Our moulding customers keep asking for a small air-powered sprue gripper, the tong type that sits on a take-out robot's tool and pulls the sprue out of the open mould. It also has to tell the robot whether it really has a sprue, because one left behind wrecks the next shot. Shut on nothing, it must give no signal. I expect 1,000 a year at a middle price: not throwaway, not premium.

It goes into a standard 10 mm clamp that grips 12 mm deep. Air arrives behind the clamp on an M5 male fitting, 6 bar at most, filtered, oiled or dry, from one 3/2 valve, and the gripper must let go when that valve vents. The signal is PNP at 24 V, and the tool's three-pole M8 socket is 150 mm away. Sprues are 2 to 4 mm thick. I want 12 N of grip in total at 6 bar, measured 4 mm back from the tips, for a payload of 0.09 kg. Keep the sprue within 0.2 mm of the centre line. Several of these sit side by side on a light tool, so stay under 55 mm long, 24 mm wide and 15 g at any point of the stroke, not counting the lead. They get bumped: 50 N against a jaw tip, in the direction it swings, mustn't bend anything. Aim for ten million strokes without service.

We have our own machine shop with CNC mills and lathes and a fitting bench. Outside, we can get moulding, casting, printing, sheet work, springs, grinding, plating and anodising from the usual suppliers.

**Design reasoning**

**What the sprue and the robot ask for**

I use x across the jaws and y along the shank. The rating of 12 N means 6 N on each jaw, 14 mm ahead of its pivot if the jaws are 18 mm long. That is 6 × 14 = 84 N·mm per jaw, plus whatever the opening spring takes. With friction of 0.3, 12 N holds 3.6 N, four times the weight of 0.09 kg. The other load case is the 50 N bump.

**Getting 12 N out of an 8 mm head**

1. *Two opposed pistons across the head.* The alternative is one piston along the shank, driving a wedge between the tails. A 10 mm clamped shank takes a bore of perhaps 7 mm: 38.5 mm² × 0.6 MPa = 23 N, or 11.5 N per jaw through 45° faces. Two 6 mm pistons across the head give 28.3 × 0.6 = 17 N to each jaw, with no wedge faces to wear.

2. *Bore 6 mm, lever 7.8 mm.* I allow 15.3 N after seal and guide friction, so each jaw gets 15.3 × 7.8 = 119 N·mm. It needs 84 plus about 26 for the spring, or 110. A 5 mm bore gives at most 11.8 × 7.8 = 92 N·mm and fails. A 7 mm bore would leave no wall under the cover recess. With 6 mm, the wall is 1 mm, or 0.5 mm under the recess, where hoop stress is 0.6 × 3 / 0.5 = 3.6 MPa.

3. *Acetal pistons with one O-ring each.* A 4.2 mm groove squeezes the 1 mm cord by 10 percent. A 0.25 mm boss on each inner face keeps the air gap open. Each piston moves 1.67 mm.

**Keeping two free jaws on the centre line**

4. *Two pivots, 10 mm apart.* On one common pin the jaws would have to be halved in thickness at their eyes. Two pins leave each eye the full 3 mm. Piston, sprue and spring load a pin with about 15 + 7 + 6 = 28 N. On 2 mm diameter and 2.4 mm of plain eye that is 6 MPa, so a greased, hard anodised eye on a hardened dowel needs no bush.

5. *Meshing heels.* Two pistons never drag equally, so the jaws need tying together. Each jaw has a heel with a round cog in one half of its thickness and a flat ledge in the other. One jaw lies turned over, so each cog bears on the other's ledge, one pair for each direction. At most 0.06 mm of gap there lets a sprue shift 0.06 / 10 × 14 = 0.08 mm.

6. *Jaws in 7075-T6.* The bump puts 50 × 14.7 = 735 N·mm on the plain jaw beside its spring pocket. About 2.4 mm³ of section modulus makes that 300 MPa, beyond 6061-T6 at about 275 but not 7075-T6 at about 500. I estimate 385 MPa in the heel.

**Opening when the valve vents**

7. *One compression spring between the jaws.* It is music wire, 2.25 mm outside, 0.35 mm wire, 22 active coils, 15.8 mm free. At 1.0 N/mm it gives 4.2 N open (11.7 mm long) and 5.9 N shut (9.9 mm). On a mean lever of 4.2 mm it pushes each open piston home with about 2 N; I estimate 1.4 N for a dry seal to break away. The spring is too slender to stand alone, so the front wall of the plain jaw's pocket runs on almost to the teeth and guides it. It still bows as the jaws shut, which costs fatigue life.

**Knowing that there is a sprue**

8. *A feeler, not a jaw-position switch.* A position switch infers a sprue from its thickness, and the 1 mm of wall over the pistons leaves no room for one beside them. A toothed blade in one jaw stands about 1 mm proud at the tip, and the sprue presses it flush. Between empty jaws it dips into a groove in the other jaw and stays out.

9. *A bought 3 mm inductive sensor in that jaw.* Jaw and holder are one piece, so the sensor swings with the blade. The blade's flag comes from 0.4 to 0.2 mm before the face, and moves further across it. The blade is 430 steel, which is magnetic and therefore a strong target. Two M2 set screws lock the sensor where it switches.

**Clamp, air and lead**

10. The shank is turned 0.03 mm under 10 mm, to be h9 after anodising. The M5 port is in its end, and a 2 mm hole leads to the gap between the pistons. The lead leaves the holder's rear and passes the head in a loose loop that takes up the 11.5° swing. Its M8 plug is moulded on.

**Making 1,000 a year**

At this number no piece repays a casting or moulding tool.
- Body: 6061-T6, shank and port turned; head, cylinder and fork milled; anodised black.
- Jaws: 7075-T6 plate, milled, teeth cut with a V cutter, hard anodised. The sensor jaw's slot, spring pockets and lamp window are cut on an angle plate, square to its flank. Its M2 threads are plugged for anodising.
- Pistons: turned from acetal rod in one chucking.
- Feeler: laser cut from 1.21 mm precision-rolled sheet, holes drilled in a jig.
- Cover disc: turned from 6061-T6, anodised red. It hides the dowels and carries no load.
- Springs: coiled outside.
- Bought: O-rings, 2 × 6 dowels, 1 mm knurled pins, set screws, sensor with lead and plug.

**Putting it together**

1. Fit and grease the O-rings; push one piston into each end of the cylinder. Its 6.5 mm mouths let the rings pass the fork's edges unsqueezed.
2. Slide in the plain jaw and press its dowel, with a forked 0.04 mm shim holding the cheeks apart. Draw the shim out.
3. Put the return spring into that jaw's pocket.
4. In the sensor jaw, fit the feeler spring, the feeler and its two pins.
5. Slide this jaw in against the spring until it meets its stop, hold it in a nest and press its dowel, again with the shim.
6. Bond the disc into its recess.
7. Slide the sensor up to its lip, draw it back until it switches only with the feeler pressed, and lock it.

The sensor can be changed by its two screws. The rest is greased for life: the dowels sit in blind holes, so jaws and seals aren't serviceable.

**Against the brief**

- Grip of 12 N, 4 mm from the tips: not shown yet. Shut, where the spring is strongest, (119 − 26) / 14 = 6.6 N per jaw, 13 N together, but seal friction is my allowance, and friction in the eyes and the spring's tolerance are left out. They must go into the sum for the redesigned spring, and the grip be measured. At the very tips it is about 10 N.
- Payload 0.09 kg: to be tested. On a 4 mm sprue each face leans 8.6°, which uses up half the friction and leaves a factor of about 2 before the teeth bite. That is on weight alone; we must ask the buyer for the robot's acceleration and the pull out of the mould.
- Sprues of 2 to 4 mm: met. The open gap past the feeler is 4.7 mm at the gripping point.
- Centring within 0.2 mm: met, about 0.1 mm with the play in the eyes.
- Length 55 mm: met, 46.5 mm open and 45.8 mm shut.
- Width 24 mm: met, 21.4 mm shut.
- Mass 15 g: met, 12 g nominal; adding up the pieces with the plug gives about 13 g.
- Clamp 12 mm deep: met, 13.5 mm of full round.
- M5 air at 6 bar: met, with 6 mm of thread and 3.6 MPa in the thinnest wall. NBR and acetal stand oiled air.
- Release on venting: to be tested with dry air, as the spring has about 2 N for each piston against an estimated 1.4 N for a dry seal. Losing air also drops the sprue. This stays open: the buyer must confirm that the robot keeps the mould open if the signal goes early.
- PNP signal, M8 socket 150 mm away: met by the bought unit, whose 200 mm lead leaves 50 mm for the loop.
- No signal when empty: to be tested. The flag's movement is small, so every sensor must be set on a test sprue, and its hysteresis and drift checked against the 0.2 mm of approach.
- 50 N bump: to be tested; the heel is the weak spot, and its estimated stress must first be worked out in full.
- Ten million strokes: not met on these figures. The return spring sees 850 MPa if straight and an estimated 1,010 to 1,075 MPa with its bow, at or beyond the fatigue limit for this wire. Before release the spring and its pockets must be redesigned so that it stays clearly below that limit, bow included, still pushes each open piston home with 2 N and leaves 12 N of grip. The model doesn't have this redesign yet; it still has the spring and pockets described above. The first samples need a life test. The lead bends at every stroke too, so its supplier must state a flex life.
- Middle price: not costed; shop hours and suppliers' prices are still to be added up.

design.py (build123d, millimetres) builds the pieces and their assembly, and ends with product, the parts list, where each made piece names the folder of its shop programs. Its other words: bodies: what moves as one, the first standing still; joins: how the copies of a body hold; joints: a tree, each at 0 in the pose drawn; stops: copies that meet at the end of a range; couples: gears, screws, belts and cables; followers: pushed along until they touch; springs: their two ends; cables: drawn only; order: each copy with the way it comes from, and how far; show: about six seconds of the product at work; stands: false if it is held, hung or bolted down; mounted: what a wall, door or bench holds; part_of: the larger machine; yearly: how many are made in a year; spec: the ratings, loads, sizes and flows of such a product; drives: what moves each axis; tools: tool points with their payload.

FILE: design.py
"""Single-acting pneumatic sprue gripper with a feeler and an inductive sensor in one jaw.

Air enters the shank and drives two opposed pistons apart in a cylinder across the head. Each piston
swings one jaw shut by its tail, the jaws' heels mesh so that they shut on the middle, and a spring
between them opens them. A sprue presses the feeler into the sensor jaw, and its flag moves toward the
middle of the sensor's face and nearer to it. Between empty jaws the feeler dips into a groove.
"""
from math import cos, degrees, dist, radians, sin, tan

from build123d import *


# Body. Origin in the middle of the cross hole, +Y toward the port, +Z toward the cover disc.
SHANK_D, SHANK_L, SHANK_FIT = 10, 15, 0.03  # turned that much under, h9 once anodised, for the 10 mm clamps of end-of-arm tooling
HEAD_W, HEAD_T = 16, 8
SHOULDER_Y, NOSE_Y = 10.8, -8.2
PORT_Y = SHOULDER_Y + SHANK_L
NOSE_CENTRE_Y = NOSE_Y + HEAD_W / 2
EDGE = 0.5  # chamfer of head, shank and cross hole
LEAD_IN = 0.3
CROSS_HOLE_D = 4
PORT_D, PORT_PITCH, PORT_DEPTH = 5, 0.8, 6  # M5 air port to ISO 16030
PORT_CORE_D, PORT_CORE_DEPTH = 4.2, 13.5
AIR_HOLE_D, DRILL_POINT = 2, 118
CYLINDER_D, CYLINDER_Y, CYLINDER_END_X = 6, 5.8, 5.4  # reamed H7 across the head
MOUTH_D, MOUTH_CONE = 6.5, 60  # wider than the bore, so that the O-ring passes the fork's edges unsqueezed
MOUTH_X = CYLINDER_END_X + (MOUTH_D - CYLINDER_D) / 2 / tan(radians(MOUTH_CONE / 2))
FORK_W = 3.1  # guides the jaws with 0.05 of play once anodised
WEB, WEB_R = 1, 0.3  # front and corners of the web beside the cross hole; the heels mesh ahead of it
FORK_FLOOR_R, FORK_FLOOR_CENTRE = 10, (10.4, -7.2)  # the web's sides are as the slotting cutter leaves them
STOP_X, STOP_Y = 6, 2.4  # flat beside the cylinder's mouth that stops an open jaw
PIVOT_X, PIVOT_Y = 5, -2  # under the disc
DOWEL_D, DOWEL_L = 2, 6  # m6, pressed equally deep into both cheeks; anodising makes their H7 holes 0.01 to 0.03 tight
DOWEL_MOUTH_D = 2.4  # the widest lead-in that the disc hides
DOWEL_PILOT_D, DOWEL_PILOT_Z = 1.8, -3.5  # blind, as the back face is closed
RECESS_D, RECESS_DEPTH, RECESS_EDGE = 13.2, 0.5, 0.1

# Cover disc
DISC_D, DISC_T, DISC_EDGE = 13.1, 0.45, 0.2  # flush on 0.05 of adhesive

# Piston, its axis along Z from the inner end
PISTON_D, PISTON_L = 5.92, 4.9
BOSS_D, BOSS_L = 2.5, 0.25  # keeps the air gap between the pistons open
GROOVE_D, GROOVE_Z, GROOVE_W = 4.2, 1.05, 1.3  # squeezes the cord by 10 percent, 11 in the anodised bore
PISTON_EDGE = 0.2
ORING_BORE, ORING_CORD, ORING_SHORE = 4.2, 1, 60  # 2.7 N on the bore: 0.4 N of drag greased, 1.4 N to break away dry

# Jaws, drawn closed. Origin on the pivot, +X outward, -Y toward the tip.
JAW_T, JAW_L = 3, 18
SWING = 11.5  # degrees from closed to open
EYE_D = 2.07  # reamed and then hard anodised, which leaves 0.04 of play on the greased dowel
FLANK_X, FLANK_ANGLE = 3.4, 20
TAIL_X, TAIL_Y, TAIL_R, TAIL_EDGE = 3.6, 9, 0.8, 0.25  # sunk in the head while the jaws are open
PLAIN_EDGE_FROM, SENSOR_EDGE_FROM = -1, 2.5  # where the tail's chamfers start; clear of the holder
PLAIN_TIP_R, SENSOR_TIP_R = 1.5, 1
TOOTH_PITCH, TOOTH_LAND, TOOTH_COUNT = 0.8, 0.1, 16  # 90 degree teeth that mesh on the middle plane
ROOT_X = -PIVOT_X + TOOTH_PITCH / 4
CREST_X = ROOT_X - (TOOTH_PITCH - TOOTH_LAND) / 2
SENSOR_FIRST_GAP_Y = -JAW_L + TOOTH_PITCH / 4
PLAIN_FIRST_GAP_Y = SENSOR_FIRST_GAP_Y + TOOTH_PITCH / 2
INSIDE_R = 0.85
TAIL_INNER_X, TAIL_INNER_R = 1.8, 0.3
CROWN, CROWN_R = (1.5, 8), 3  # the piston pushes here
HUB, HUB_R = (-1.3, 1.6), 2
PAD_TOP_Y, PAD_FOOT_Y = 3.2, 1.2  # ends of the pad that meets the body's flat, in the body's frame
GROOVE_WIDTH, GROOVE_FLOOR_X, GROOVE_END_Y = 1.6, -3.3, -5  # takes the feeler between empty jaws

# Heel, the same on both jaws: a round cog in its upper half and a flat ledge in its lower half. The plain jaw lies turned over,
# so each cog bears on the other jaw's ledge, midway between the pivots, and the jaws swing 1 : 1 in both directions
HEEL_TIP_X, HEEL_ROOT, HEEL_TOP_Y, HEEL_UNDER_Y, HEEL_R = -5.65, (-2.6, 0.3), -0.15, -1.9, 0.3  # it stays clear of the cross hole
COG_Y, COG_R, COG_ROOT_X = -1.04, 0.45, -3.6
LEDGE_Y, LEDGE_ROOT_X, LEDGE_ROOT_R = -1.12, -5, 3  # 0.03 to 0.06 from the cog once anodised: a held sprue has 0.1 of play either way
LAP_GAP = 0.1  # between the two halves

# Return spring. Its pockets are square to the plain jaw's teeth and to the sensor jaw's flank, and in line just short of open.
# The plain jaw's throat guides the spring's middle, so it can't buckle toward the tips; it bows toward the heels as the jaws shut.
PLAIN_SEAT, PLAIN_MOUTH_X = (1.2, -3.3), -2
SEAT_ALONG, SEAT_OUT, MOUTH_OUT = 6.35, -2.8, -4.3
POCKET_D, POCKET_MOUTH_D = 2.4, 2.8  # only the sensor jaw's pocket is countersunk
GUIDE_Y, GUIDE_END_X, GUIDE_R = PLAIN_SEAT[1] - POCKET_D / 2, -4.6, 0.8  # the pocket's front wall runs on and rounds off to the teeth
SENSOR_THROAT, TEETH_END_Y = (4.8, 7.35), -5.3  # the sensor jaw's throat: from and to, along the flank
# Music wire; it opens the jaws and pushes the pistons home
SPRING_D, SPRING_WIRE, SPRING_COILS, SPRING_FREE = 2.25, 0.35, 22, 15.8

# Sensor holder. "Along" runs down the flank from its corner beside the pivot, "out" is square to it.
HOLDER_REAR, HOLDER_L, HOLDER_H, HOLDER_T, HOLDER_EDGE = -0.6, 12, 4.5, 5, 0.7
HOLDER_FRONT = HOLDER_REAR + HOLDER_L
HOLDER_STEP = (HOLDER_T - JAW_T) / 2  # a 45 degree ramp leads down from each side of the holder to the jaw
SENSOR_D, SENSOR_L, SENSOR_OUT, SENSOR_BORE_D = 3, 12, 1.4, 3.07  # smooth 3 mm barrel to IEC 60947-5-2
SENSOR_MOUTH_D = SENSOR_D + 2 * LEAD_IN
LIP_D, LIP_L = 2.8, 0.3  # stops the barrel with the face flush: 0.4 from the flag at rest, 0.2 on a sprue, 0.14 at the feeler's stop
SENSOR_FACE_D, SENSOR_FACE_L, LAMP_D, LAMP_DEPTH = 2.7, 1, 1, 0.4
LAMP_ALONG, WINDOW_D, WINDOW_SINK_D = 3.7, 2, 3
SCREW_ALONG, SCREW_D, SCREW_PITCH, SCREW_L, SCREW_KEY = 8.1, 2, 0.4, 2, 0.9  # on the sensor's barrel; it stands 0.4 proud
REAR_SCREW_ALONG = 1  # a second one, through the holder's lower chamfer; both threads are plugged for anodising and stay 6H
SLOT_W, SLOT_REAR, SLOT_FLOOR, SLOT_TIP_FLOOR = 1.32, 6.4, -0.45, -0.6  # guides the feeler with 0.09 of play once anodised
FLAG_SLOT_REAR, FLAG_SLOT_FRONT, FLAG_SLOT_OUT = 11, 15, 0.2  # its rear end, under the holder
# The slot, its deeper part under the holder and the opening for the flag, as (rear, front, floor)
SLOT_STEPS = [(SLOT_REAR, SLOT_REAR + JAW_L, SLOT_TIP_FLOOR), (SLOT_REAR, FLAG_SLOT_FRONT, SLOT_FLOOR), (FLAG_SLOT_REAR, FLAG_SLOT_FRONT, FLAG_SLOT_OUT)]
EYE_ROOM_STEPS = [(-2.5, -6.35, 0.55), (-2.5, -5.25, 1)]  # room for the feeler's eye, square to the teeth, as (rear y, front y, floor x)
PIN_D, PIN_L, PIN_KNURL_D, PIN_KNURL_L = 1, 3, 1.1, 0.8  # the feeler turns on the smooth shank; the knurled end is pressed flush into the upper cheek
PIN_HOLE_D, PIN_MOUTH_D = 1.05, 1.3  # 1.025 once anodised
FEELER_PIN, STOP_PIN = (0, -4.2), (-3.35, -11.05)

# Feeler, drawn in the jaw's frame and pressed flush with its teeth
FEELER_T, FEELER_T_BAND = 1.21, 0.03  # precision-rolled sheet, plus or minus, so that every blade runs free in its slot
FEELER_OUT = 4.2  # degrees that it stands out, which leaves an opening of 5.9
FEELER_EYE_R, FEELER_HOLE_D, STOP_HOLE_D = 0.9, 1.05, 1.7
FEELER_TRAVEL = degrees((STOP_HOLE_D - PIN_D) / dist(FEELER_PIN, STOP_PIN))  # one degree more than flush
FEELER_BACK = -1
FEELER_NECK = [(5.1, -2.55), (7.7, -2.6)]  # (along, out) at rest; clears the return spring
FEELER_TEETH_END_Y = -6.1
FLAG = [(14.1, -1.7), (13.8, 0.1), (13.2, 0.65), (11.8, 0.8)]  # (along, out) at rest
FEELER_SPRING_ALONG, FEELER_POCKET_D = 9.7, 1.6
FEELER_SPRING_D, FEELER_SPRING_WIRE, FEELER_SPRING_COILS = 1.4, 0.2, 6
FEELER_SPRING_L, FEELER_SPRING_FREE, NOTCH_W = 3, 3.6, 2.1

# M8 x 1 three-pole plug to IEC 61076-2-104, its axis along Z from the cable's end, as (radius, z)
CABLE_D = 2.6
PLUG_D, PLUG_L, GRIP_L = 9.6, 39.3, 24.3
GRIP_REAR = [(3.4, 0), (3.75, 0.3), (3.75, 1.3), (3.4, 1.6), (3.4, 3.9), (3.75, 4.2), (PLUG_D / 2, 7.7)]
GRIP_FLAT_Z, GRIP_FLAT_L, GRIP_FLAT_W, GRIP_FLAT_R, GRIP_FLAT_AF = 15.5, 12.5, 5.2, 2, 8.4
INSERT_D, SHROUD_D, SHROUD_Z, SHROUD_BORE, SHROUD_DEPTH = 6.4, 6.9, 36.8, 5.7, 5.5
SLEEVE_D, SLEEVE_AF, HEX_L = 9.8, 9, 2.3
KNURL_L, KNURL_COUNT, KNURL_D, KNURL_ROOT_D = 4.2, 28, 9.75, 9.4
THREAD_D, THREAD_ROOT_D, THREAD_PITCH, THREAD_Z, THREAD_TURNS = 8, 6.9, 1, 31.7, 4
CONTACT_D, CONTACT_L, CONTACT_R, CONTACT_SET_BACK = 1, 8, 1.7, 0.2

AXIS_Z = SHANK_D / 2
PLUG_AT, PLUG_HEADING, PLUG_ROLL = (43.3, 45.4, SLEEVE_D / 2), 3, 45


def turned(point, angle, about=(0, 0)):
    """A point of the XY plane, turned anticlockwise."""
    x, y, c, s = point[0] - about[0], point[1] - about[1], cos(radians(angle)), sin(radians(angle))
    return about[0] + x * c - y * s, about[1] + x * s + y * c


def on_open_jaw(x, y):
    """The open jaw's point that lies at this place of the body."""
    return turned((x - PIVOT_X, y - PIVOT_Y), -SWING)


def on_flank(along, out):
    """The jaw's (x, y) of a place given along the flank and out from it."""
    return turned((FLANK_X + out, -along), -FLANK_ANGLE, (FLANK_X, 0))


def at_rest(along, out):
    """The feeler's point that lies at this place of the jaw while nothing presses on it."""
    return turned(on_flank(along, out), FEELER_OUT, FEELER_PIN)


def flank_plane(along, out):
    """Parallel to the flank: X toward the tip, Z outward."""
    return Plane((*on_flank(along, out), 0), x_dir=(*turned((0, -1), -FLANK_ANGLE), 0), z_dir=(*turned((1, 0), -FLANK_ANGLE), 0))


def sensor_plane(along):
    """Across the sensor's axis: X outward, Z toward the tip."""
    return Plane((*on_flank(along, SENSOR_OUT), 0), x_dir=flank_plane(0, 0).z_dir, z_dir=flank_plane(0, 0).x_dir)


# The set screws' axes, from the sensor's axis outward
SCREW_PLANES = [flank_plane(SCREW_ALONG, SENSOR_OUT),
                Plane(sensor_plane(REAR_SCREW_ALONG).origin, x_dir=flank_plane(0, 0).x_dir, z_dir=flank_plane(0, 0).z_dir - Vector(0, 0, 1))]
SCREW_TOP = SENSOR_D / 2 + SCREW_L
STOP_HOLE = turned(STOP_PIN, FEELER_OUT - FEELER_TRAVEL / 2, FEELER_PIN)
TIP_X = FLANK_X - JAW_L * tan(radians(FLANK_ANGLE))
FROM_BASE = (Align.CENTER, Align.CENTER, Align.MIN)
FROM_TOP = (Align.CENTER, Align.CENTER, Align.MAX)


def rounded_outline(corners):
    """A face from corners (x, y, radius)."""
    with BuildSketch(mode=Mode.PRIVATE) as outline:
        Polygon(*[corner[:2] for corner in corners], align=None)
        for x, y, radius in corners:
            if radius:
                fillet(outline.vertices().sort_by_distance((x, y, 0))[0], radius)
    return outline.sketch


def jaw_outline(tip_radius, holder=False):
    """A jaw seen along its pivot, before the teeth, the cog and the ledge are cut."""
    pad = [(*on_open_jaw(STOP_X, y), INSIDE_R) for y in (PAD_TOP_Y, PAD_FOOT_Y)]
    heel = [(*HEEL_ROOT, INSIDE_R), (HEEL_TIP_X, HEEL_TOP_Y, HEEL_R), (HEEL_TIP_X, HEEL_UNDER_Y, HEEL_R)]
    throat = [(PLAIN_MOUTH_X, HEEL_UNDER_Y, INSIDE_R), (PLAIN_MOUTH_X, GUIDE_Y, INSIDE_R), (GUIDE_END_X, GUIDE_Y, GUIDE_R)]
    flank = [(FLANK_X, 0, 0)]
    if holder:
        throat = [(*on_flank(along, MOUTH_OUT), INSIDE_R) for along in SENSOR_THROAT]
        # The cutter's radius stays at both feet of the holder
        rear_foot = HOLDER_REAR * tan(radians(FLANK_ANGLE))
        flank = [(*on_flank(HOLDER_FRONT, 0), INSIDE_R), (*on_flank(HOLDER_FRONT, HOLDER_H), 0),
                 (*on_flank(HOLDER_REAR, HOLDER_H), 0), (*on_flank(HOLDER_REAR, rear_foot), INSIDE_R)]
    inner_edge = [(TAIL_INNER_X, TAIL_Y, TAIL_INNER_R), (*CROWN, CROWN_R), *pad, (*HUB, HUB_R), *heel, *throat, (CREST_X, TEETH_END_Y, 0)]
    return rounded_outline([*inner_edge, (CREST_X, -JAW_L, 0), (TIP_X, -JAW_L, tip_radius), *flank, (TAIL_X, TAIL_Y, TAIL_R)])


def cog_relief():
    """What is cut from the heel's upper half to leave the cog."""
    front, beyond = HEEL_UNDER_Y - 1, HEEL_TIP_X - 1
    return rounded_outline([(beyond, 0, 0), (beyond, front, 0), (COG_ROOT_X, front, 0), (COG_ROOT_X, COG_Y, INSIDE_R), (HEEL_TIP_X, COG_Y, COG_R), (HEEL_TIP_X, 0, 0)])


def ledge_relief():
    """What is cut from the heel's lower half to leave the ledge."""
    with BuildSketch(mode=Mode.PRIVATE) as relief:
        with Locations((LEDGE_ROOT_X, LEDGE_Y + LEDGE_ROOT_R)):
            Circle(LEDGE_ROOT_R)
            Rectangle(LEDGE_ROOT_R, 2 * LEDGE_ROOT_R, align=(Align.MAX, Align.CENTER))
    return relief.sketch


def heel_chamfers():
    """What the chamfers take off the heel's tip, which leads the jaw into the fork."""
    with BuildSketch(Plane.XZ, mode=Mode.PRIVATE) as corners:
        with Locations((HEEL_TIP_X, JAW_T / 2), (HEEL_TIP_X, -JAW_T / 2)):
            RegularPolygon(LEAD_IN, 4)
    return Plane.XZ * corners.sketch_local


def gap_places(first_y):
    """Y of each tooth gap, from the tip inward."""
    return [first_y + k * TOOTH_PITCH for k in range(TOOTH_COUNT)]


def tooth_gaps(first_y, count=TOOTH_COUNT):
    """The V gaps between the teeth."""
    reach = (TOOTH_PITCH - TOOTH_LAND / 2) / 2
    with BuildSketch(mode=Mode.PRIVATE) as gaps:
        with Locations(*[(ROOT_X, y) for y in gap_places(first_y)[:count]]):
            Polygon((0, 0), (-reach, reach), (-reach, -reach), align=None)
    return gaps.sketch


def tail_plane(start):
    """Across the tail's outer edge: X outward, Z toward the tail's end."""
    along = Vector(TAIL_X - FLANK_X, TAIL_Y).normalized()
    return Plane(Vector(FLANK_X, 0) + along * start, x_dir=(along.Y, -along.X, 0), z_dir=along)


def tail_chamfers(start):
    """What the chamfers take off the tail's two outer edges."""
    with BuildSketch(tail_plane(start), mode=Mode.PRIVATE) as corners:
        with Locations((0, JAW_T / 2), (0, -JAW_T / 2)):
            RegularPolygon(TAIL_EDGE, 4)
    return corners.sketch


def head_outline():
    """The head seen along the pivots."""
    with BuildSketch(mode=Mode.PRIVATE) as outline:
        with BuildLine():
            sides = Polyline((-HEAD_W / 2, NOSE_CENTRE_Y), (-HEAD_W / 2, SHOULDER_Y), (HEAD_W / 2, SHOULDER_Y), (HEAD_W / 2, NOSE_CENTRE_Y))
            ThreePointArc(sides @ 1, (0, NOSE_Y), sides @ 0)
        make_face()
    return outline.sketch


def fork_outline():
    """What the slotting cutter takes from between the cheeks."""
    with BuildSketch(mode=Mode.PRIVATE) as fork:
        with Locations((0, -WEB)):
            Rectangle(2 * HEAD_W, HEAD_W, align=(Align.CENTER, Align.MAX))
        with Locations(FORK_FLOOR_CENTRE):
            Circle(FORK_FLOOR_R)
        with Locations((STOP_X + FORK_FLOOR_R, STOP_Y)):
            Circle(FORK_FLOOR_R)
            Rectangle(2 * FORK_FLOOR_R, FORK_FLOOR_R, align=(Align.CENTER, Align.MAX))
        mirror(about=Plane.YZ)
        fillet(fork.vertices().sort_by_distance((0, -WEB, 0))[:2], WEB_R)
    return fork.sketch


def make_body():
    with BuildPart() as body:
        extrude(head_outline(), amount=HEAD_T / 2, both=True)
        flat_faces = body.faces().filter_by(Plane.XY)
        chamfer([edge for edge in flat_faces.edges() if edge.center().Y < SHOULDER_Y - EDGE], EDGE)
        # Shank, with a 45 degree ramp down to each flat face
        with BuildSketch(Plane.ZX.offset(SHOULDER_Y)):
            Circle(SHANK_D / 2)
        extrude(amount=SHANK_L)
        chamfer(body.edges().sort_by(Axis.Y)[-1], EDGE)
        with BuildSketch(Plane.YZ):
            with Locations((SHOULDER_Y, HEAD_T / 2)):
                Polygon((0, 0), (SHANK_D - HEAD_T, SHANK_D - HEAD_T), (0, SHANK_D - HEAD_T), align=None)
            mirror(about=Plane.XZ)
        extrude(amount=SHANK_D / 2, both=True, mode=Mode.SUBTRACT)
        # Port and air passage
        with Locations(Plane.ZX.offset(PORT_Y)):
            Hole(PORT_D / 2, PORT_DEPTH)
            Hole(PORT_CORE_D / 2, PORT_CORE_DEPTH)
        with Locations(Plane.ZX.offset(PORT_Y - PORT_CORE_DEPTH)):
            CounterSinkHole(AIR_HOLE_D / 2, PORT_CORE_D / 2, PORT_Y - PORT_CORE_DEPTH - CYLINDER_Y, DRILL_POINT)
        # Cylinder, with a wider mouth and a lead-in cone at each end
        for side in (1, -1):
            with Locations(Plane((side * MOUTH_X, CYLINDER_Y, 0), z_dir=(side, 0, 0))):
                CounterSinkHole(CYLINDER_D / 2, MOUTH_D / 2, MOUTH_X, MOUTH_CONE)
        extrude(fork_outline(), amount=FORK_W / 2, both=True, mode=Mode.SUBTRACT)
        # Recess for the disc, cross hole, and the blind holes of the pivots
        with Locations((0, 0, HEAD_T / 2)):
            Hole(RECESS_D / 2, RECESS_DEPTH)
        chamfer(body.faces().filter_by(Plane.XY).sort_by(Axis.Z)[-1].inner_wires().edges(), RECESS_EDGE)
        with Locations(Plane.YX.offset(HEAD_T / 2)):
            CounterSinkHole(CROSS_HOLE_D / 2, CROSS_HOLE_D / 2 + EDGE, HEAD_T, 90)
        floor = HEAD_T / 2 - RECESS_DEPTH
        with Locations((PIVOT_X, PIVOT_Y, floor), (-PIVOT_X, PIVOT_Y, floor)):
            CounterSinkHole(DOWEL_D / 2, DOWEL_MOUTH_D / 2, floor + DOWEL_L / 2, DRILL_POINT)
            Cylinder(DOWEL_PILOT_D / 2, floor - DOWEL_PILOT_Z, align=FROM_TOP, mode=Mode.SUBTRACT)
    return body.part


def make_plain_jaw():
    with BuildPart() as jaw:
        extrude(jaw_outline(PLAIN_TIP_R), amount=JAW_T / 2, both=True)
        extrude(tooth_gaps(PLAIN_FIRST_GAP_Y), amount=JAW_T, both=True, mode=Mode.SUBTRACT)
        extrude(tail_chamfers(PLAIN_EDGE_FROM), amount=JAW_L, mode=Mode.SUBTRACT)
        # Cog, ledge and lead-in of the heel
        extrude(Plane.XY.offset(-LAP_GAP / 2) * cog_relief(), amount=JAW_T, dir=(0, 0, 1), mode=Mode.SUBTRACT)
        extrude(Plane.XY.offset(LAP_GAP / 2) * ledge_relief(), amount=JAW_T, dir=(0, 0, -1), mode=Mode.SUBTRACT)
        extrude(heel_chamfers(), amount=JAW_T, both=True, mode=Mode.SUBTRACT)
        # Eye
        with Locations(Plane.XY.offset(JAW_T / 2)):
            CounterSinkHole(EYE_D / 2, EYE_D / 2 + LEAD_IN, JAW_T, 90)
        with Locations(Plane.YX.offset(JAW_T / 2)):
            CounterSinkHole(EYE_D / 2, EYE_D / 2 + LEAD_IN, JAW_T, 90)
        # Pocket of the return spring, and the groove for the feeler
        with Locations(Plane((*PLAIN_SEAT, 0), z_dir=(-1, 0, 0))):
            Cylinder(POCKET_D / 2, PIVOT_X, align=FROM_BASE, mode=Mode.SUBTRACT)
        with BuildSketch(Plane.YZ.offset(GROOVE_FLOOR_X)):
            with Locations((GROOVE_END_Y - JAW_L / 2, 0)):
                SlotOverall(JAW_L, GROOVE_WIDTH)
        extrude(amount=-PIVOT_X, mode=Mode.SUBTRACT)
    return jaw.part


def make_sensor_jaw():
    with BuildPart() as jaw:
        extrude(jaw_outline(SENSOR_TIP_R, holder=True), amount=JAW_T / 2, both=True)
        # Holder, with chamfered outer edges and a ramp down to each face of the jaw
        with BuildSketch(sensor_plane(HOLDER_REAR)) as section:
            with Locations((-SENSOR_OUT, 0)):
                Rectangle(HOLDER_H, HOLDER_T, align=(Align.MIN, Align.CENTER))
            chamfer(section.vertices().group_by(Axis.X)[-1], HOLDER_EDGE)
            chamfer(section.vertices().group_by(Axis.X)[0], HOLDER_STEP)
        extrude(amount=HOLDER_L)
        extrude(tooth_gaps(SENSOR_FIRST_GAP_Y), amount=JAW_T, both=True, mode=Mode.SUBTRACT)
        extrude(tail_chamfers(SENSOR_EDGE_FROM), amount=JAW_L, mode=Mode.SUBTRACT)
        # Cog, ledge and lead-in of the heel
        extrude(Plane.XY.offset(-LAP_GAP / 2) * cog_relief(), amount=JAW_T, dir=(0, 0, 1), mode=Mode.SUBTRACT)
        extrude(Plane.XY.offset(LAP_GAP / 2) * ledge_relief(), amount=JAW_T, dir=(0, 0, -1), mode=Mode.SUBTRACT)
        extrude(heel_chamfers(), amount=JAW_T, both=True, mode=Mode.SUBTRACT)
        # Eye, and the holes of the feeler's pins
        with Locations(Plane.XY.offset(JAW_T / 2)):
            CounterSinkHole(EYE_D / 2, EYE_D / 2 + LEAD_IN, JAW_T, 90)
            with Locations(FEELER_PIN, STOP_PIN):
                CounterSinkHole(PIN_HOLE_D / 2, PIN_MOUTH_D / 2, JAW_T, 90)
        with Locations(Plane.YX.offset(JAW_T / 2)):
            CounterSinkHole(EYE_D / 2, EYE_D / 2 + LEAD_IN, JAW_T, 90)
        # Pocket of the return spring
        with Locations(flank_plane(SEAT_ALONG, MOUTH_OUT).reverse()):
            CounterSinkHole(POCKET_D / 2, POCKET_MOUTH_D / 2, SEAT_OUT - MOUTH_OUT, DRILL_POINT)
        # Room for the feeler's eye, its slot, the opening for its flag, and the pocket of its spring
        for rear, front, floor in EYE_ROOM_STEPS:
            with BuildSketch(Plane.YZ.offset(floor)):
                with Locations(((rear + front) / 2, 0)):
                    SlotOverall(rear - front, GROOVE_WIDTH)
            extrude(amount=-2 * PIVOT_X, mode=Mode.SUBTRACT)
        for rear, front, floor in SLOT_STEPS:
            with BuildSketch(flank_plane((rear + front) / 2, floor)):
                SlotOverall(front - rear, SLOT_W)
            extrude(amount=-2 * PIVOT_X, mode=Mode.SUBTRACT)
        with Locations(flank_plane(FEELER_SPRING_ALONG, SLOT_FLOOR)):
            Cylinder(FEELER_POCKET_D / 2, 2 * PIVOT_X, align=FROM_TOP, mode=Mode.SUBTRACT)
        # Sensor bore with its lip, set screws, and the window over the sensor's lamp
        with Locations(sensor_plane(HOLDER_REAR).reverse()):
            Hole(LIP_D / 2, HOLDER_L + INSIDE_R)
            CounterSinkHole(SENSOR_BORE_D / 2, SENSOR_MOUTH_D / 2, HOLDER_L - LIP_L, DRILL_POINT)
        with Locations(*SCREW_PLANES):
            Cylinder(SCREW_D / 2, HOLDER_H, align=FROM_BASE, mode=Mode.SUBTRACT)
        with Locations(flank_plane(LAMP_ALONG, HOLDER_H)):
            CounterSinkHole(WINDOW_D / 2, WINDOW_SINK_D / 2, HOLDER_H - SENSOR_OUT, 90)
    return jaw.part


def feeler_outline():
    """The feeler's blank; its two holes are drilled afterward."""
    flag_rear, seat = FLAG[-1][0], SLOT_FLOOR - FEELER_SPRING_L
    notch_front, notch_rear = FEELER_SPRING_ALONG + NOTCH_W / 2, FEELER_SPRING_ALONG - NOTCH_W / 2
    tip = (TIP_X + FEELER_BACK / cos(radians(FLANK_ANGLE)), -JAW_L)
    with BuildSketch(mode=Mode.PRIVATE) as blade:
        Polygon(*[at_rest(*corner) for corner in FEELER_NECK], (CREST_X, FEELER_TEETH_END_Y), (CREST_X, -JAW_L), tip, *[at_rest(*corner) for corner in FLAG],
                on_flank(flag_rear, FEELER_BACK), on_flank(notch_front, FEELER_BACK), at_rest(notch_front, seat), at_rest(notch_rear, seat),
                on_flank(notch_rear, FEELER_BACK), (FEELER_PIN[0] + FEELER_EYE_R / 2, FEELER_PIN[1]), align=None)
        with Locations(FEELER_PIN):
            Circle(FEELER_EYE_R)
        add(tooth_gaps(SENSOR_FIRST_GAP_Y, TOOTH_COUNT - 1), mode=Mode.SUBTRACT)
    return blade.sketch


def make_feeler():
    with BuildPart() as feeler:
        extrude(feeler_outline(), amount=FEELER_T / 2, both=True)
        with Locations(FEELER_PIN):
            Hole(FEELER_HOLE_D / 2)
        # One side of this hole meets the stop pin at each end of the swing
        with Locations(STOP_HOLE):
            Hole(STOP_HOLE_D / 2)
    return feeler.part


def make_piston():
    with BuildPart() as piston:
        with Locations((0, 0, BOSS_L)):
            Cylinder(PISTON_D / 2, PISTON_L - BOSS_L, align=FROM_BASE)
        chamfer(piston.edges().filter_by(GeomType.CIRCLE), PISTON_EDGE)
        Cylinder(BOSS_D / 2, BOSS_L, align=FROM_BASE)
        with BuildSketch(Plane.XZ):
            with Locations((GROOVE_D / 2, GROOVE_Z)):
                Rectangle(PISTON_D, GROOVE_W, align=Align.MIN)
        revolve(mode=Mode.SUBTRACT)
    return piston.part


def make_cover_disc():
    with BuildPart() as disc:
        Cylinder(DISC_D / 2, DISC_T, align=FROM_BASE)
        Hole(CROSS_HOLE_D / 2)
        chamfer(disc.faces().sort_by(Axis.Z)[-1].edges(), DISC_EDGE)
    return disc.part


def coil(outer, wire, length):
    """The room that a coil spring takes."""
    with BuildPart() as spring:
        Cylinder(outer / 2, length, align=FROM_BASE)
        Hole(outer / 2 - wire)
    return spring.part


def make_return_spring():
    return coil(SPRING_D, SPRING_WIRE, SPRING_L)


def make_feeler_spring():
    return coil(FEELER_SPRING_D, FEELER_SPRING_WIRE, FEELER_SPRING_L)


def make_o_ring():
    with BuildPart() as ring:
        Torus((ORING_BORE + ORING_CORD) / 2, ORING_CORD / 2)
    return ring.part


def make_dowel():
    with BuildPart() as dowel:
        Cylinder(DOWEL_D / 2, DOWEL_L, align=FROM_BASE)
        chamfer(dowel.edges().filter_by(GeomType.CIRCLE), DOWEL_D / 10)
    return dowel.part


def make_feeler_pin():
    """The straight knurl is a plain round at its crests."""
    with BuildPart() as pin:
        Cylinder(PIN_D / 2, PIN_L, align=FROM_BASE)
        with Locations((0, 0, PIN_L)):
            Cylinder(PIN_KNURL_D / 2, PIN_KNURL_L, align=FROM_TOP)
        ends = pin.edges().filter_by(GeomType.CIRCLE).sort_by(Axis.Z)
        chamfer([ends[0], ends[-1]], PIN_D / 10)
    return pin.part


def make_set_screw():
    with BuildPart() as screw:
        Cylinder(SCREW_D / 2, SCREW_L, align=FROM_TOP)
        chamfer(screw.edges().filter_by(GeomType.CIRCLE), SCREW_PITCH / 2)
        with BuildSketch():
            RegularPolygon(SCREW_KEY / 2, 6, major_radius=False)
        extrude(amount=-SCREW_L / 2, mode=Mode.SUBTRACT)
    return screw.part


def make_sensor():
    """Steel tube with coil, oscillator and output stage potted in it; Z runs from the lead to the face."""
    with BuildPart() as sensor:
        Cylinder(SENSOR_D / 2, SENSOR_L - LIP_L, align=FROM_BASE)
        with Locations((0, 0, SENSOR_L)):
            Hole(SENSOR_FACE_D / 2, SENSOR_FACE_L)
        add(make_sensor_lamp(), mode=Mode.SUBTRACT)
    return sensor.part


def make_sensor_face():
    with BuildPart() as face:
        with Locations((0, 0, SENSOR_L)):
            Cylinder(SENSOR_FACE_D / 2, SENSOR_FACE_L, align=FROM_TOP)
    return face.part


def make_sensor_lamp():
    with BuildPart() as lamp:
        with Locations(Plane((SENSOR_D / 2 - LAMP_DEPTH, 0, LAMP_ALONG - HOLDER_REAR), z_dir=(1, 0, 0))):
            Cylinder(LAMP_D / 2, SENSOR_D, align=FROM_BASE)
        Cylinder(SENSOR_D / 2, SENSOR_L, align=FROM_BASE, mode=Mode.INTERSECT)
    return lamp.part


CONTACT_PLACES = [turned((CONTACT_R, 0), PLUG_ROLL + angle) for angle in (0, 90, 180)]
CONTACT_Z = PLUG_L - CONTACT_SET_BACK - CONTACT_L


def make_plug_grip():
    """Moulded grip and insert, with a finger flat above and below."""
    with BuildPart() as grip:
        with BuildSketch(Plane.XZ):
            Polygon((0, 0), *GRIP_REAR, (PLUG_D / 2, GRIP_L), (INSERT_D / 2, GRIP_L), (INSERT_D / 2, SHROUD_Z - LEAD_IN),
                    (SHROUD_D / 2, SHROUD_Z), (SHROUD_D / 2, PLUG_L), (0, PLUG_L), align=None)
        revolve()
        for side in (1, -1):
            with BuildSketch(Plane((0, side * GRIP_FLAT_AF / 2, GRIP_FLAT_Z), x_dir=(0, 0, 1), z_dir=(0, side, 0))):
                RectangleRounded(GRIP_FLAT_L, GRIP_FLAT_W, GRIP_FLAT_R)
            extrude(amount=PLUG_D, mode=Mode.SUBTRACT)
        with Locations((0, 0, PLUG_L)):
            Hole(SHROUD_BORE / 2, SHROUD_DEPTH)
            with Locations(*CONTACT_PLACES):
                Hole(CONTACT_D / 2, PLUG_L - CONTACT_Z)
    return grip.part


def make_plug_sleeve():
    """Coupling screw with spanner flats, knurl and M8 x 1 thread; it stands fixed on the insert and its thread as rings."""
    knurl_z = GRIP_L + HEX_L
    ridges = [(d / 2, THREAD_Z + (k + step) * THREAD_PITCH) for k in range(THREAD_TURNS)
              for d, step in ((THREAD_ROOT_D, 0.1), (THREAD_D, 0.45), (THREAD_D, 0.55), (THREAD_ROOT_D, 0.9))]
    with BuildPart() as sleeve:
        with BuildSketch(Plane.XZ):
            Polygon((INSERT_D / 2, GRIP_L), (SLEEVE_D / 2, GRIP_L), (SLEEVE_D / 2, knurl_z + KNURL_L - EDGE), (SLEEVE_D / 2 - EDGE, knurl_z + KNURL_L),
                    (THREAD_D / 2, knurl_z + KNURL_L), (THREAD_ROOT_D / 2, THREAD_Z), *ridges, (INSERT_D / 2, ridges[-1][1]), align=None)
        revolve()
        with BuildSketch(Plane.XY.offset(GRIP_L)):
            Circle(SLEEVE_D)
            RegularPolygon(SLEEVE_AF / 2, 6, major_radius=False, mode=Mode.SUBTRACT)
        extrude(amount=HEX_L, mode=Mode.SUBTRACT)
        with BuildSketch(Plane.XY.offset(knurl_z)):
            Circle(SLEEVE_D)
            Polygon(*[turned(((KNURL_ROOT_D if k % 2 else KNURL_D) / 2, 0), 180 * k / KNURL_COUNT) for k in range(2 * KNURL_COUNT)], align=None, mode=Mode.SUBTRACT)
        extrude(amount=KNURL_L, mode=Mode.SUBTRACT)
    return sleeve.part


def make_plug_contact():
    with BuildPart() as contact:
        Cylinder(CONTACT_D / 2, CONTACT_L, align=FROM_BASE)
        fillet(contact.edges().sort_by(Axis.Z)[-1], 0.4 * CONTACT_D)
    return contact.part

# Places, with the jaws open
BODY_AT = Location((0, 0, AXIS_Z))
SENSOR_JAW_AT = Location((PIVOT_X, PIVOT_Y, AXIS_Z), (0, 0, SWING))
PLAIN_JAW_AT = Location((-PIVOT_X, PIVOT_Y, AXIS_Z), (0, 0, -SWING)) * Rotation(0, 180, 0)
FEELER_AT = SENSOR_JAW_AT * Location(FEELER_PIN, -FEELER_OUT) * Location((-FEELER_PIN[0], -FEELER_PIN[1]))
FEELER_SPRING_AT = SENSOR_JAW_AT * flank_plane(FEELER_SPRING_ALONG, SLOT_FLOOR - FEELER_SPRING_L).location
SENSOR_AT = SENSOR_JAW_AT * sensor_plane(HOLDER_FRONT - SENSOR_L).location
SPRING_FROM, SPRING_TO = (PLAIN_JAW_AT * Location(PLAIN_SEAT)).position, (SENSOR_JAW_AT * Location(on_flank(SEAT_ALONG, SEAT_OUT))).position
SPRING_L, SPRING_AT = (SPRING_TO - SPRING_FROM).length, Plane(SPRING_FROM, z_dir=SPRING_TO - SPRING_FROM).location
SCREWS_AT = [SENSOR_JAW_AT * plane.offset(SCREW_TOP).location for plane in SCREW_PLANES]
PISTONS_AT = [Location((0, CYLINDER_Y, AXIS_Z), (0, 90 * side, 0)) for side in (-1, 1)]
PLUG = Plane(PLUG_AT, x_dir=(*turned((0, 1), PLUG_HEADING), 0), z_dir=(*turned((1, 0), PLUG_HEADING), 0)).location

if __name__ == "__main__":
    piston, o_ring, dowel, feeler_pin = make_piston(), make_o_ring(), make_dowel(), make_feeler_pin()
    set_screw, contact = make_set_screw(), make_plug_contact()
    assembly = Compound(children=[
        BODY_AT * make_body(),  # Body-1
        Location((0, 0, AXIS_Z + HEAD_T / 2 - DISC_T)) * make_cover_disc(),  # Cover disc-1
        *[place * piston for place in PISTONS_AT],  # Piston
        *[place * Location((0, 0, GROOVE_Z + GROOVE_W / 2)) * o_ring for place in PISTONS_AT],  # O-ring
        *[Location((side * PIVOT_X, PIVOT_Y, AXIS_Z - DOWEL_L / 2)) * dowel for side in (-1, 1)],  # Pivot dowel
        PLAIN_JAW_AT * make_plain_jaw(),  # Plain jaw-1
        SENSOR_JAW_AT * make_sensor_jaw(),  # Sensor jaw-1
        SPRING_AT * make_return_spring(),  # Return spring-1
        FEELER_AT * make_feeler(),  # Feeler-1
        FEELER_SPRING_AT * make_feeler_spring(),  # Feeler spring-1
        *[SENSOR_JAW_AT * Location((x, y, -PIN_L / 2)) * feeler_pin for x, y in (FEELER_PIN, STOP_PIN)],  # Feeler pin
        SENSOR_AT * make_sensor(),  # Sensor-1
        SENSOR_AT * make_sensor_face(),  # Sensor face-1
        SENSOR_AT * make_sensor_lamp(),  # Sensor lamp-1
        *[place * set_screw for place in SCREWS_AT],  # Set screw
        PLUG * make_plug_grip(),  # Plug grip-1
        PLUG * make_plug_sleeve(),  # Plug sleeve-1
        *[PLUG * Location((x, y, CONTACT_Z)) * contact for x, y in CONTACT_PLACES],  # Plug contact
    ])

STROKE = 1.67  # of each piston, until the teeth meet
SPRUE_STROKE = 1  # until the jaws hold a 2 mm sprue
BAR, PISTON_FORCE, PISTON_NET = 6, 16.9, 15.3  # N on the 6 mm bore, and what seal and guide leave of it
GRIP_FORCE, GRIP_ARM = 6, 14  # N on each jaw against the return spring, 12 N together, at this distance from the pivots
PISTON_SPEED = 80  # mm/s, an estimate: the jaws shut in 20 ms
SENSOR_NAME = "inductive proximity sensor 3 x 12, PNP NO, 10-30 V DC 100 mA, with potted lead"
PLUG_NAME = "M8 x 1 male plug, 3 poles, straight, moulded on, 60 V 3 A"
OUTWARD, FORWARD = (*turned((1, 0), SWING - FLANK_ANGLE), 0), (*turned((0, -1), SWING - FLANK_ANGLE), 0)
INWARD, REARWARD = [-v for v in OUTWARD], [-v for v in FORWARD]
FEELER_WAY = [list(Vector(INWARD) * 2.2 + Vector(FORWARD) * 0.3), [*turned((-8, 0), SWING), 0]]  # off its spring, then past the heel
SPRING_WAY = list(Plane(SPRING_AT).z_dir)
# The lead's loose loop, from beside the head to the plug
LOOP = [(11.5, 7.8, 5.1), (13.8, 16.5, 5.4), (16.2, 24.9, 4.4), (19.3, 33.2, 3.2), (24.6, 40.3, 3.9), (32, 44.8, 6.1), (40.3, 46, 9.1), (48.4, 43.1, 11),
        (54.7, 36.8, 11.1), (57.4, 28.4, 9.8), (56.3, 19.9, 7.6), (52.5, 12.2, 5.2), (46.6, 5.7, 3.3), (39.2, 0.9, 2.3), (30.6, -1.5, 1.8), (21.8, -0.6, 1.5),
        (14.6, 4.6, 1.5), (10.9, 12.7, 1.4), (10.6, 21.2, 1.9), (13.9, 28.4, 4.6), (20.4, 33.4, 7.6), (27.9, 38.1, 8), (34.9, 42.9, 6)]


def point(place, x=0, y=0, z=0):
    """A piece's point in the product's frame."""
    return list((place * Location((x, y, z))).position)


def both_pistons(stroke):
    return {"plain piston": stroke, "sensor piston": stroke}


def lead():
    """The sensor's lead as (body, point, direction)."""
    way = [point(SENSOR_AT), *LOOP, point(PLUG)]
    loop = [["body", here, list((Vector(after) - Vector(before)).normalized())] for before, here, after in zip(way, way[1:], way[2:])]
    return [["sensor jaw", way[0], REARWARD], *loop, ["body", way[-1], [*turned((1, 0), PLUG_HEADING), 0]]]


product = {
    "name": "Pneumatic sprue gripper with part sensor",
    "yearly": 1000,
    "pieces": {
        "Body": {"folder": "body", "material": "aluminium 6061-T6", "finish": "#24262a anodised",
                 "threads": [{"male": False, "d": PORT_D, "pitch": PORT_PITCH, "from": (0, PORT_Y, 0), "to": (0, PORT_Y - PORT_DEPTH, 0)}]},
        "Cover disc": {"folder": "cover_disc", "material": "aluminium 6061-T6", "finish": "#9c1c30 anodised"},
        "Plain jaw": {"folder": "plain_jaw", "material": "aluminium 7075-T6", "finish": "#24262a anodised"},
        "Sensor jaw": {"folder": "sensor_jaw", "material": "aluminium 7075-T6", "finish": "#24262a anodised",
                       "threads": [{"male": False, "d": SCREW_D, "pitch": SCREW_PITCH, "from": list(plane.offset(HOLDER_H - SENSOR_OUT).origin), "to": list(plane.offset(SENSOR_D / 2).origin)} for plane in SCREW_PLANES]},
        "Feeler": {"folder": "feeler", "material": "stainless steel 430", "finish": "stainless steel"},
        "Piston": {"folder": "piston", "material": "acetal (POM)", "finish": "black plastic"},
        "Return spring": {"folder": "return_spring", "material": "spring steel", "finish": "blackened steel"},
        "Feeler spring": {"folder": "feeler_spring", "material": "stainless steel 304", "finish": "stainless steel"},
        "O-ring": {"bought": f"ORING {ORING_BORE}x{ORING_CORD} NBR {ORING_SHORE} Shore A", "material": "rubber NBR"},
        "Pivot dowel": {"bought": f"dowel pin ISO 8734 {DOWEL_D} m6 x {DOWEL_L}, hardened and ground", "material": "bearing steel 100Cr6", "finish": "steel", "grams": 0.15},
        "Set screw": {"bought": f"ISO4026 M{SCREW_D}x{SCREW_L}", "finish": "stainless steel"},
        "Feeler pin": {"bought": f"knurled pin {PIN_D} x {PIN_L} h12, hinge type, knurled at one end", "material": "stainless steel 303", "finish": "stainless steel", "grams": 0.02},
        "Sensor": {"bought": SENSOR_NAME, "material": "stainless steel 304", "finish": "stainless steel", "grams": 0.3},
        "Sensor face": {"bought": SENSOR_NAME, "material": "acetal (POM)", "finish": "#1c4c9c plastic", "grams": 0.01},
        "Sensor lamp": {"bought": SENSOR_NAME, "material": "PC", "finish": "#6a4a14 plastic", "grams": 0.001},
        "Plug grip": {"bought": PLUG_NAME, "material": "TPU", "finish": "black plastic", "grams": 2},
        "Plug sleeve": {"bought": PLUG_NAME, "material": "zinc", "finish": "nickel", "grams": 2},
        "Plug contact": {"bought": PLUG_NAME, "material": "brass C360", "finish": "gold", "grams": 0.05},
    },
    "bodies": {
        "body": ["Body-1"],  # also takes the plug, which hangs on its lead
        "plain piston": ["Piston-1", "O-ring-1"],
        "sensor piston": ["Piston-2", "O-ring-2"],
        "plain jaw": ["Plain jaw-1"],
        "sensor jaw": ["Sensor jaw-1", "Feeler pin-1", "Feeler pin-2", "Sensor-1", "Sensor face-1", "Sensor lamp-1", "Set screw-1", "Set screw-2"],
        "feeler": ["Feeler-1"],
    },
    "joins": [
        ["Pivot dowel-1", "Body-1", "press"], ["Pivot dowel-2", "Body-1", "press"],
        ["Cover disc-1", "Body-1", "glue"],  # it only hides the dowels, and carries no load
        ["Set screw-1", "Sensor jaw-1", "glue"], ["Set screw-2", "Sensor jaw-1", "glue"],  # low-strength threadlocker
        ["Feeler pin-1", "Sensor jaw-1", "press"], ["Feeler pin-2", "Sensor jaw-1", "press"],
    ],
    "joints": [
        {"name": "plain piston", "type": "slide", "on": "body", "moves": "plain piston", "at": [0, CYLINDER_Y, AXIS_Z], "axis": [-1, 0, 0], "range": [0, STROKE]},
        {"name": "sensor piston", "type": "slide", "on": "body", "moves": "sensor piston", "at": [0, CYLINDER_Y, AXIS_Z], "axis": [1, 0, 0], "range": [0, STROKE]},
        {"name": "plain jaw", "type": "hinge", "on": "body", "moves": "plain jaw", "at": point(PLAIN_JAW_AT), "axis": [0, 0, 1], "range": [0, SWING]},
        {"name": "sensor jaw", "type": "hinge", "on": "body", "moves": "sensor jaw", "at": point(SENSOR_JAW_AT), "axis": [0, 0, -1], "range": [0, SWING]},
        {"name": "feeler", "type": "hinge", "on": "sensor jaw", "moves": "feeler", "at": point(SENSOR_JAW_AT, *FEELER_PIN), "axis": [0, 0, 1], "range": [0, FEELER_TRAVEL]},
    ],
    # Each piston pushes its own jaw's tail, and the meshing heels hold the two jaws in step
    "couples": [{"follows": "sensor jaw", "drive": "plain jaw", "ratio": 1, "between": ["Sensor jaw-1", "Plain jaw-1"]}],
    "followers": [
        {"joint": "plain jaw", "between": ["Plain jaw-1", "Piston-1"], "toward": -1},
        {"joint": "sensor jaw", "between": ["Sensor jaw-1", "Piston-2"], "toward": -1},
    ],
    "stops": [
        # A piston goes home only as far as its jaw's tail pushes it, a few hundredths short of the other piston
        {"joint": "plain piston", "at": 0, "between": ["Piston-1", "Piston-2"]},
        {"joint": "sensor piston", "at": 0, "between": ["Piston-2", "Piston-1"]},
        {"joint": "plain jaw", "at": 0, "between": ["Plain jaw-1", "Body-1"]},
        {"joint": "sensor jaw", "at": 0, "between": ["Sensor jaw-1", "Body-1"]},
        {"joint": "plain jaw", "at": SWING, "between": ["Plain jaw-1", "Sensor jaw-1"]},
        {"joint": "feeler", "at": 0, "between": ["Feeler-1", "Feeler pin-2"]},
        {"joint": "feeler", "at": FEELER_TRAVEL, "between": ["Feeler-1", "Feeler pin-2"]},
    ],
    "springs": [
        {"copy": "Return spring-1", "from": ["plain jaw", list(SPRING_FROM)], "to": ["sensor jaw", list(SPRING_TO)]},
        {"copy": "Feeler spring-1", "from": ["feeler", point(FEELER_SPRING_AT)], "to": ["sensor jaw", point(FEELER_SPRING_AT, z=FEELER_SPRING_L)]},
    ],
    "drives": [
        {"joint": "plain piston", "by": ["Body-1", "Piston-1"], "rated": PISTON_NET, "peak": PISTON_FORCE, "speed": PISTON_SPEED, "brake": False},
        {"joint": "sensor piston", "by": ["Body-1", "Piston-2"], "rated": PISTON_NET, "peak": PISTON_FORCE, "speed": PISTON_SPEED, "brake": False},
    ],
    "tools": [{"on": "Plain jaw-1", "at": point(PLAIN_JAW_AT, CREST_X, -GRIP_ARM), "payload_kg": 0.09}],
    # Air: 6 bar from the robot's 3/2 valve, through the M5 port to both pistons. Venting drops the part; the stop circuit is the robot's.
    # One rail: 24 V DC (10 to 30 V) from the robot's input card, 10 mA for the sensor and up to 100 mA on its output.
    # One three-core lead, nominally 200 mm, reaches the sensor: pin 1 brown +24 V, pin 3 blue 0 V, pin 4 black PNP signal to the robot's input.
    "cables": [{"d": CABLE_D, "finish": "#a4b0b8 plastic", "through": lead()}],
    "order": [
        # Bore, O-rings, eyes, heels, crowns and spring pockets are greased for life as they go together
        {"put": ["Body-1"]},
        {"group": "plain piston", "steps": [{"put": ["Piston-1"]}, {"put": ["O-ring-1"], "from": [1, 0, 0], "travel": 5}]},
        {"put": ["@plain piston"], "from": [-1, 0, 0], "travel": 12},
        {"group": "sensor piston", "steps": [{"put": ["Piston-2"]}, {"put": ["O-ring-2"], "from": [-1, 0, 0], "travel": 5}]},
        {"put": ["@sensor piston"], "from": [1, 0, 0], "travel": 12},
        {"put": ["Plain jaw-1"], "from": [-1, 0, 0], "travel": 12},
        # While each dowel is pressed, a forked 0.04 shim on its jaw holds the cheeks apart; it is drawn out afterward
        {"put": ["Pivot dowel-1"], "from": [0, 0, 1], "travel": 10},
        {"put": ["Return spring-1"], "from": SPRING_WAY, "travel": 15},
        {"group": "sensor jaw", "steps": [
            {"put": ["Sensor jaw-1"]},
            {"put": ["Feeler spring-1"], "from": INWARD, "travel": 10},
            {"put": ["Feeler-1"], "path": FEELER_WAY},
            {"put": ["Feeler pin-1", "Feeler pin-2"], "from": [0, 0, 1], "travel": 6},
        ]},
        # The jaw slides in against the spring until its pad meets the body, and a nest holds it there while its dowel is pressed
        {"put": ["@sensor jaw"], "from": SPRING_WAY, "travel": 12},
        {"put": ["Pivot dowel-2"], "from": [0, 0, 1], "travel": 10},
        {"put": ["Cover disc-1"], "from": [0, 0, 1], "travel": 5},
        # Sensor, lead and plug come as one unit. The sensor is slid up to the lip, drawn back until it is off with the feeler out and on with it pressed, then locked.
        {"put": ["Sensor-1", "Sensor face-1", "Sensor lamp-1"], "from": REARWARD, "travel": 30},
        *[{"put": [f"Set screw-{k}"], "from": list(Plane(place).z_dir), "travel": 5} for k, place in enumerate(SCREWS_AT, 1)],
        # The plug arrives on the sensor's lead and needs no step of its own
        {"put": ["Plug grip-1", "Plug sleeve-1", "Plug contact-1", "Plug contact-2", "Plug contact-3"], "from": [0, 0, 1], "travel": 15},
    ],
    "show": [
        {"move": both_pistons(STROKE), "seconds": 1},
        {"move": both_pistons(0), "seconds": 1},
        {"move": both_pistons(0.8 * SPRUE_STROKE), "seconds": 0.8},
        {"move": {**both_pistons(SPRUE_STROKE), "feeler": FEELER_OUT}, "seconds": 1.2},
        {"move": {**both_pistons(0), "feeler": 0}, "seconds": 1.5},
    ],
    "stands": False,
    "mounted": ["Body-1", "Plug sleeve-1"],
    "part_of": "end-of-arm tool of a take-out robot",
    "spec": {
        "grams": 12,
        "volts": 24,
        "mates": [["Body-1", "M5"]],
        # The one axis as a whole: the force of both pistons against the spring and the grip of both jaws
        "work": [{"drive": "plain piston", "by": "fluid", "out": "plain jaw", "travel": SWING, "newtons": 2 * GRIP_FORCE * GRIP_ARM, "rated": 2 * PISTON_NET}],
        "loads": [{"in": "Body-1", "bar": BAR}],
        # The air leaves by the port it came in by; "out" is the room between the pistons
        "flows": [{"of": "air", "bar": BAR, "in": [0, PORT_Y - 1, AXIS_Z], "out": [0, CYLINDER_Y + BOSS_D / 2 + 1, AXIS_Z]}],
    },
}
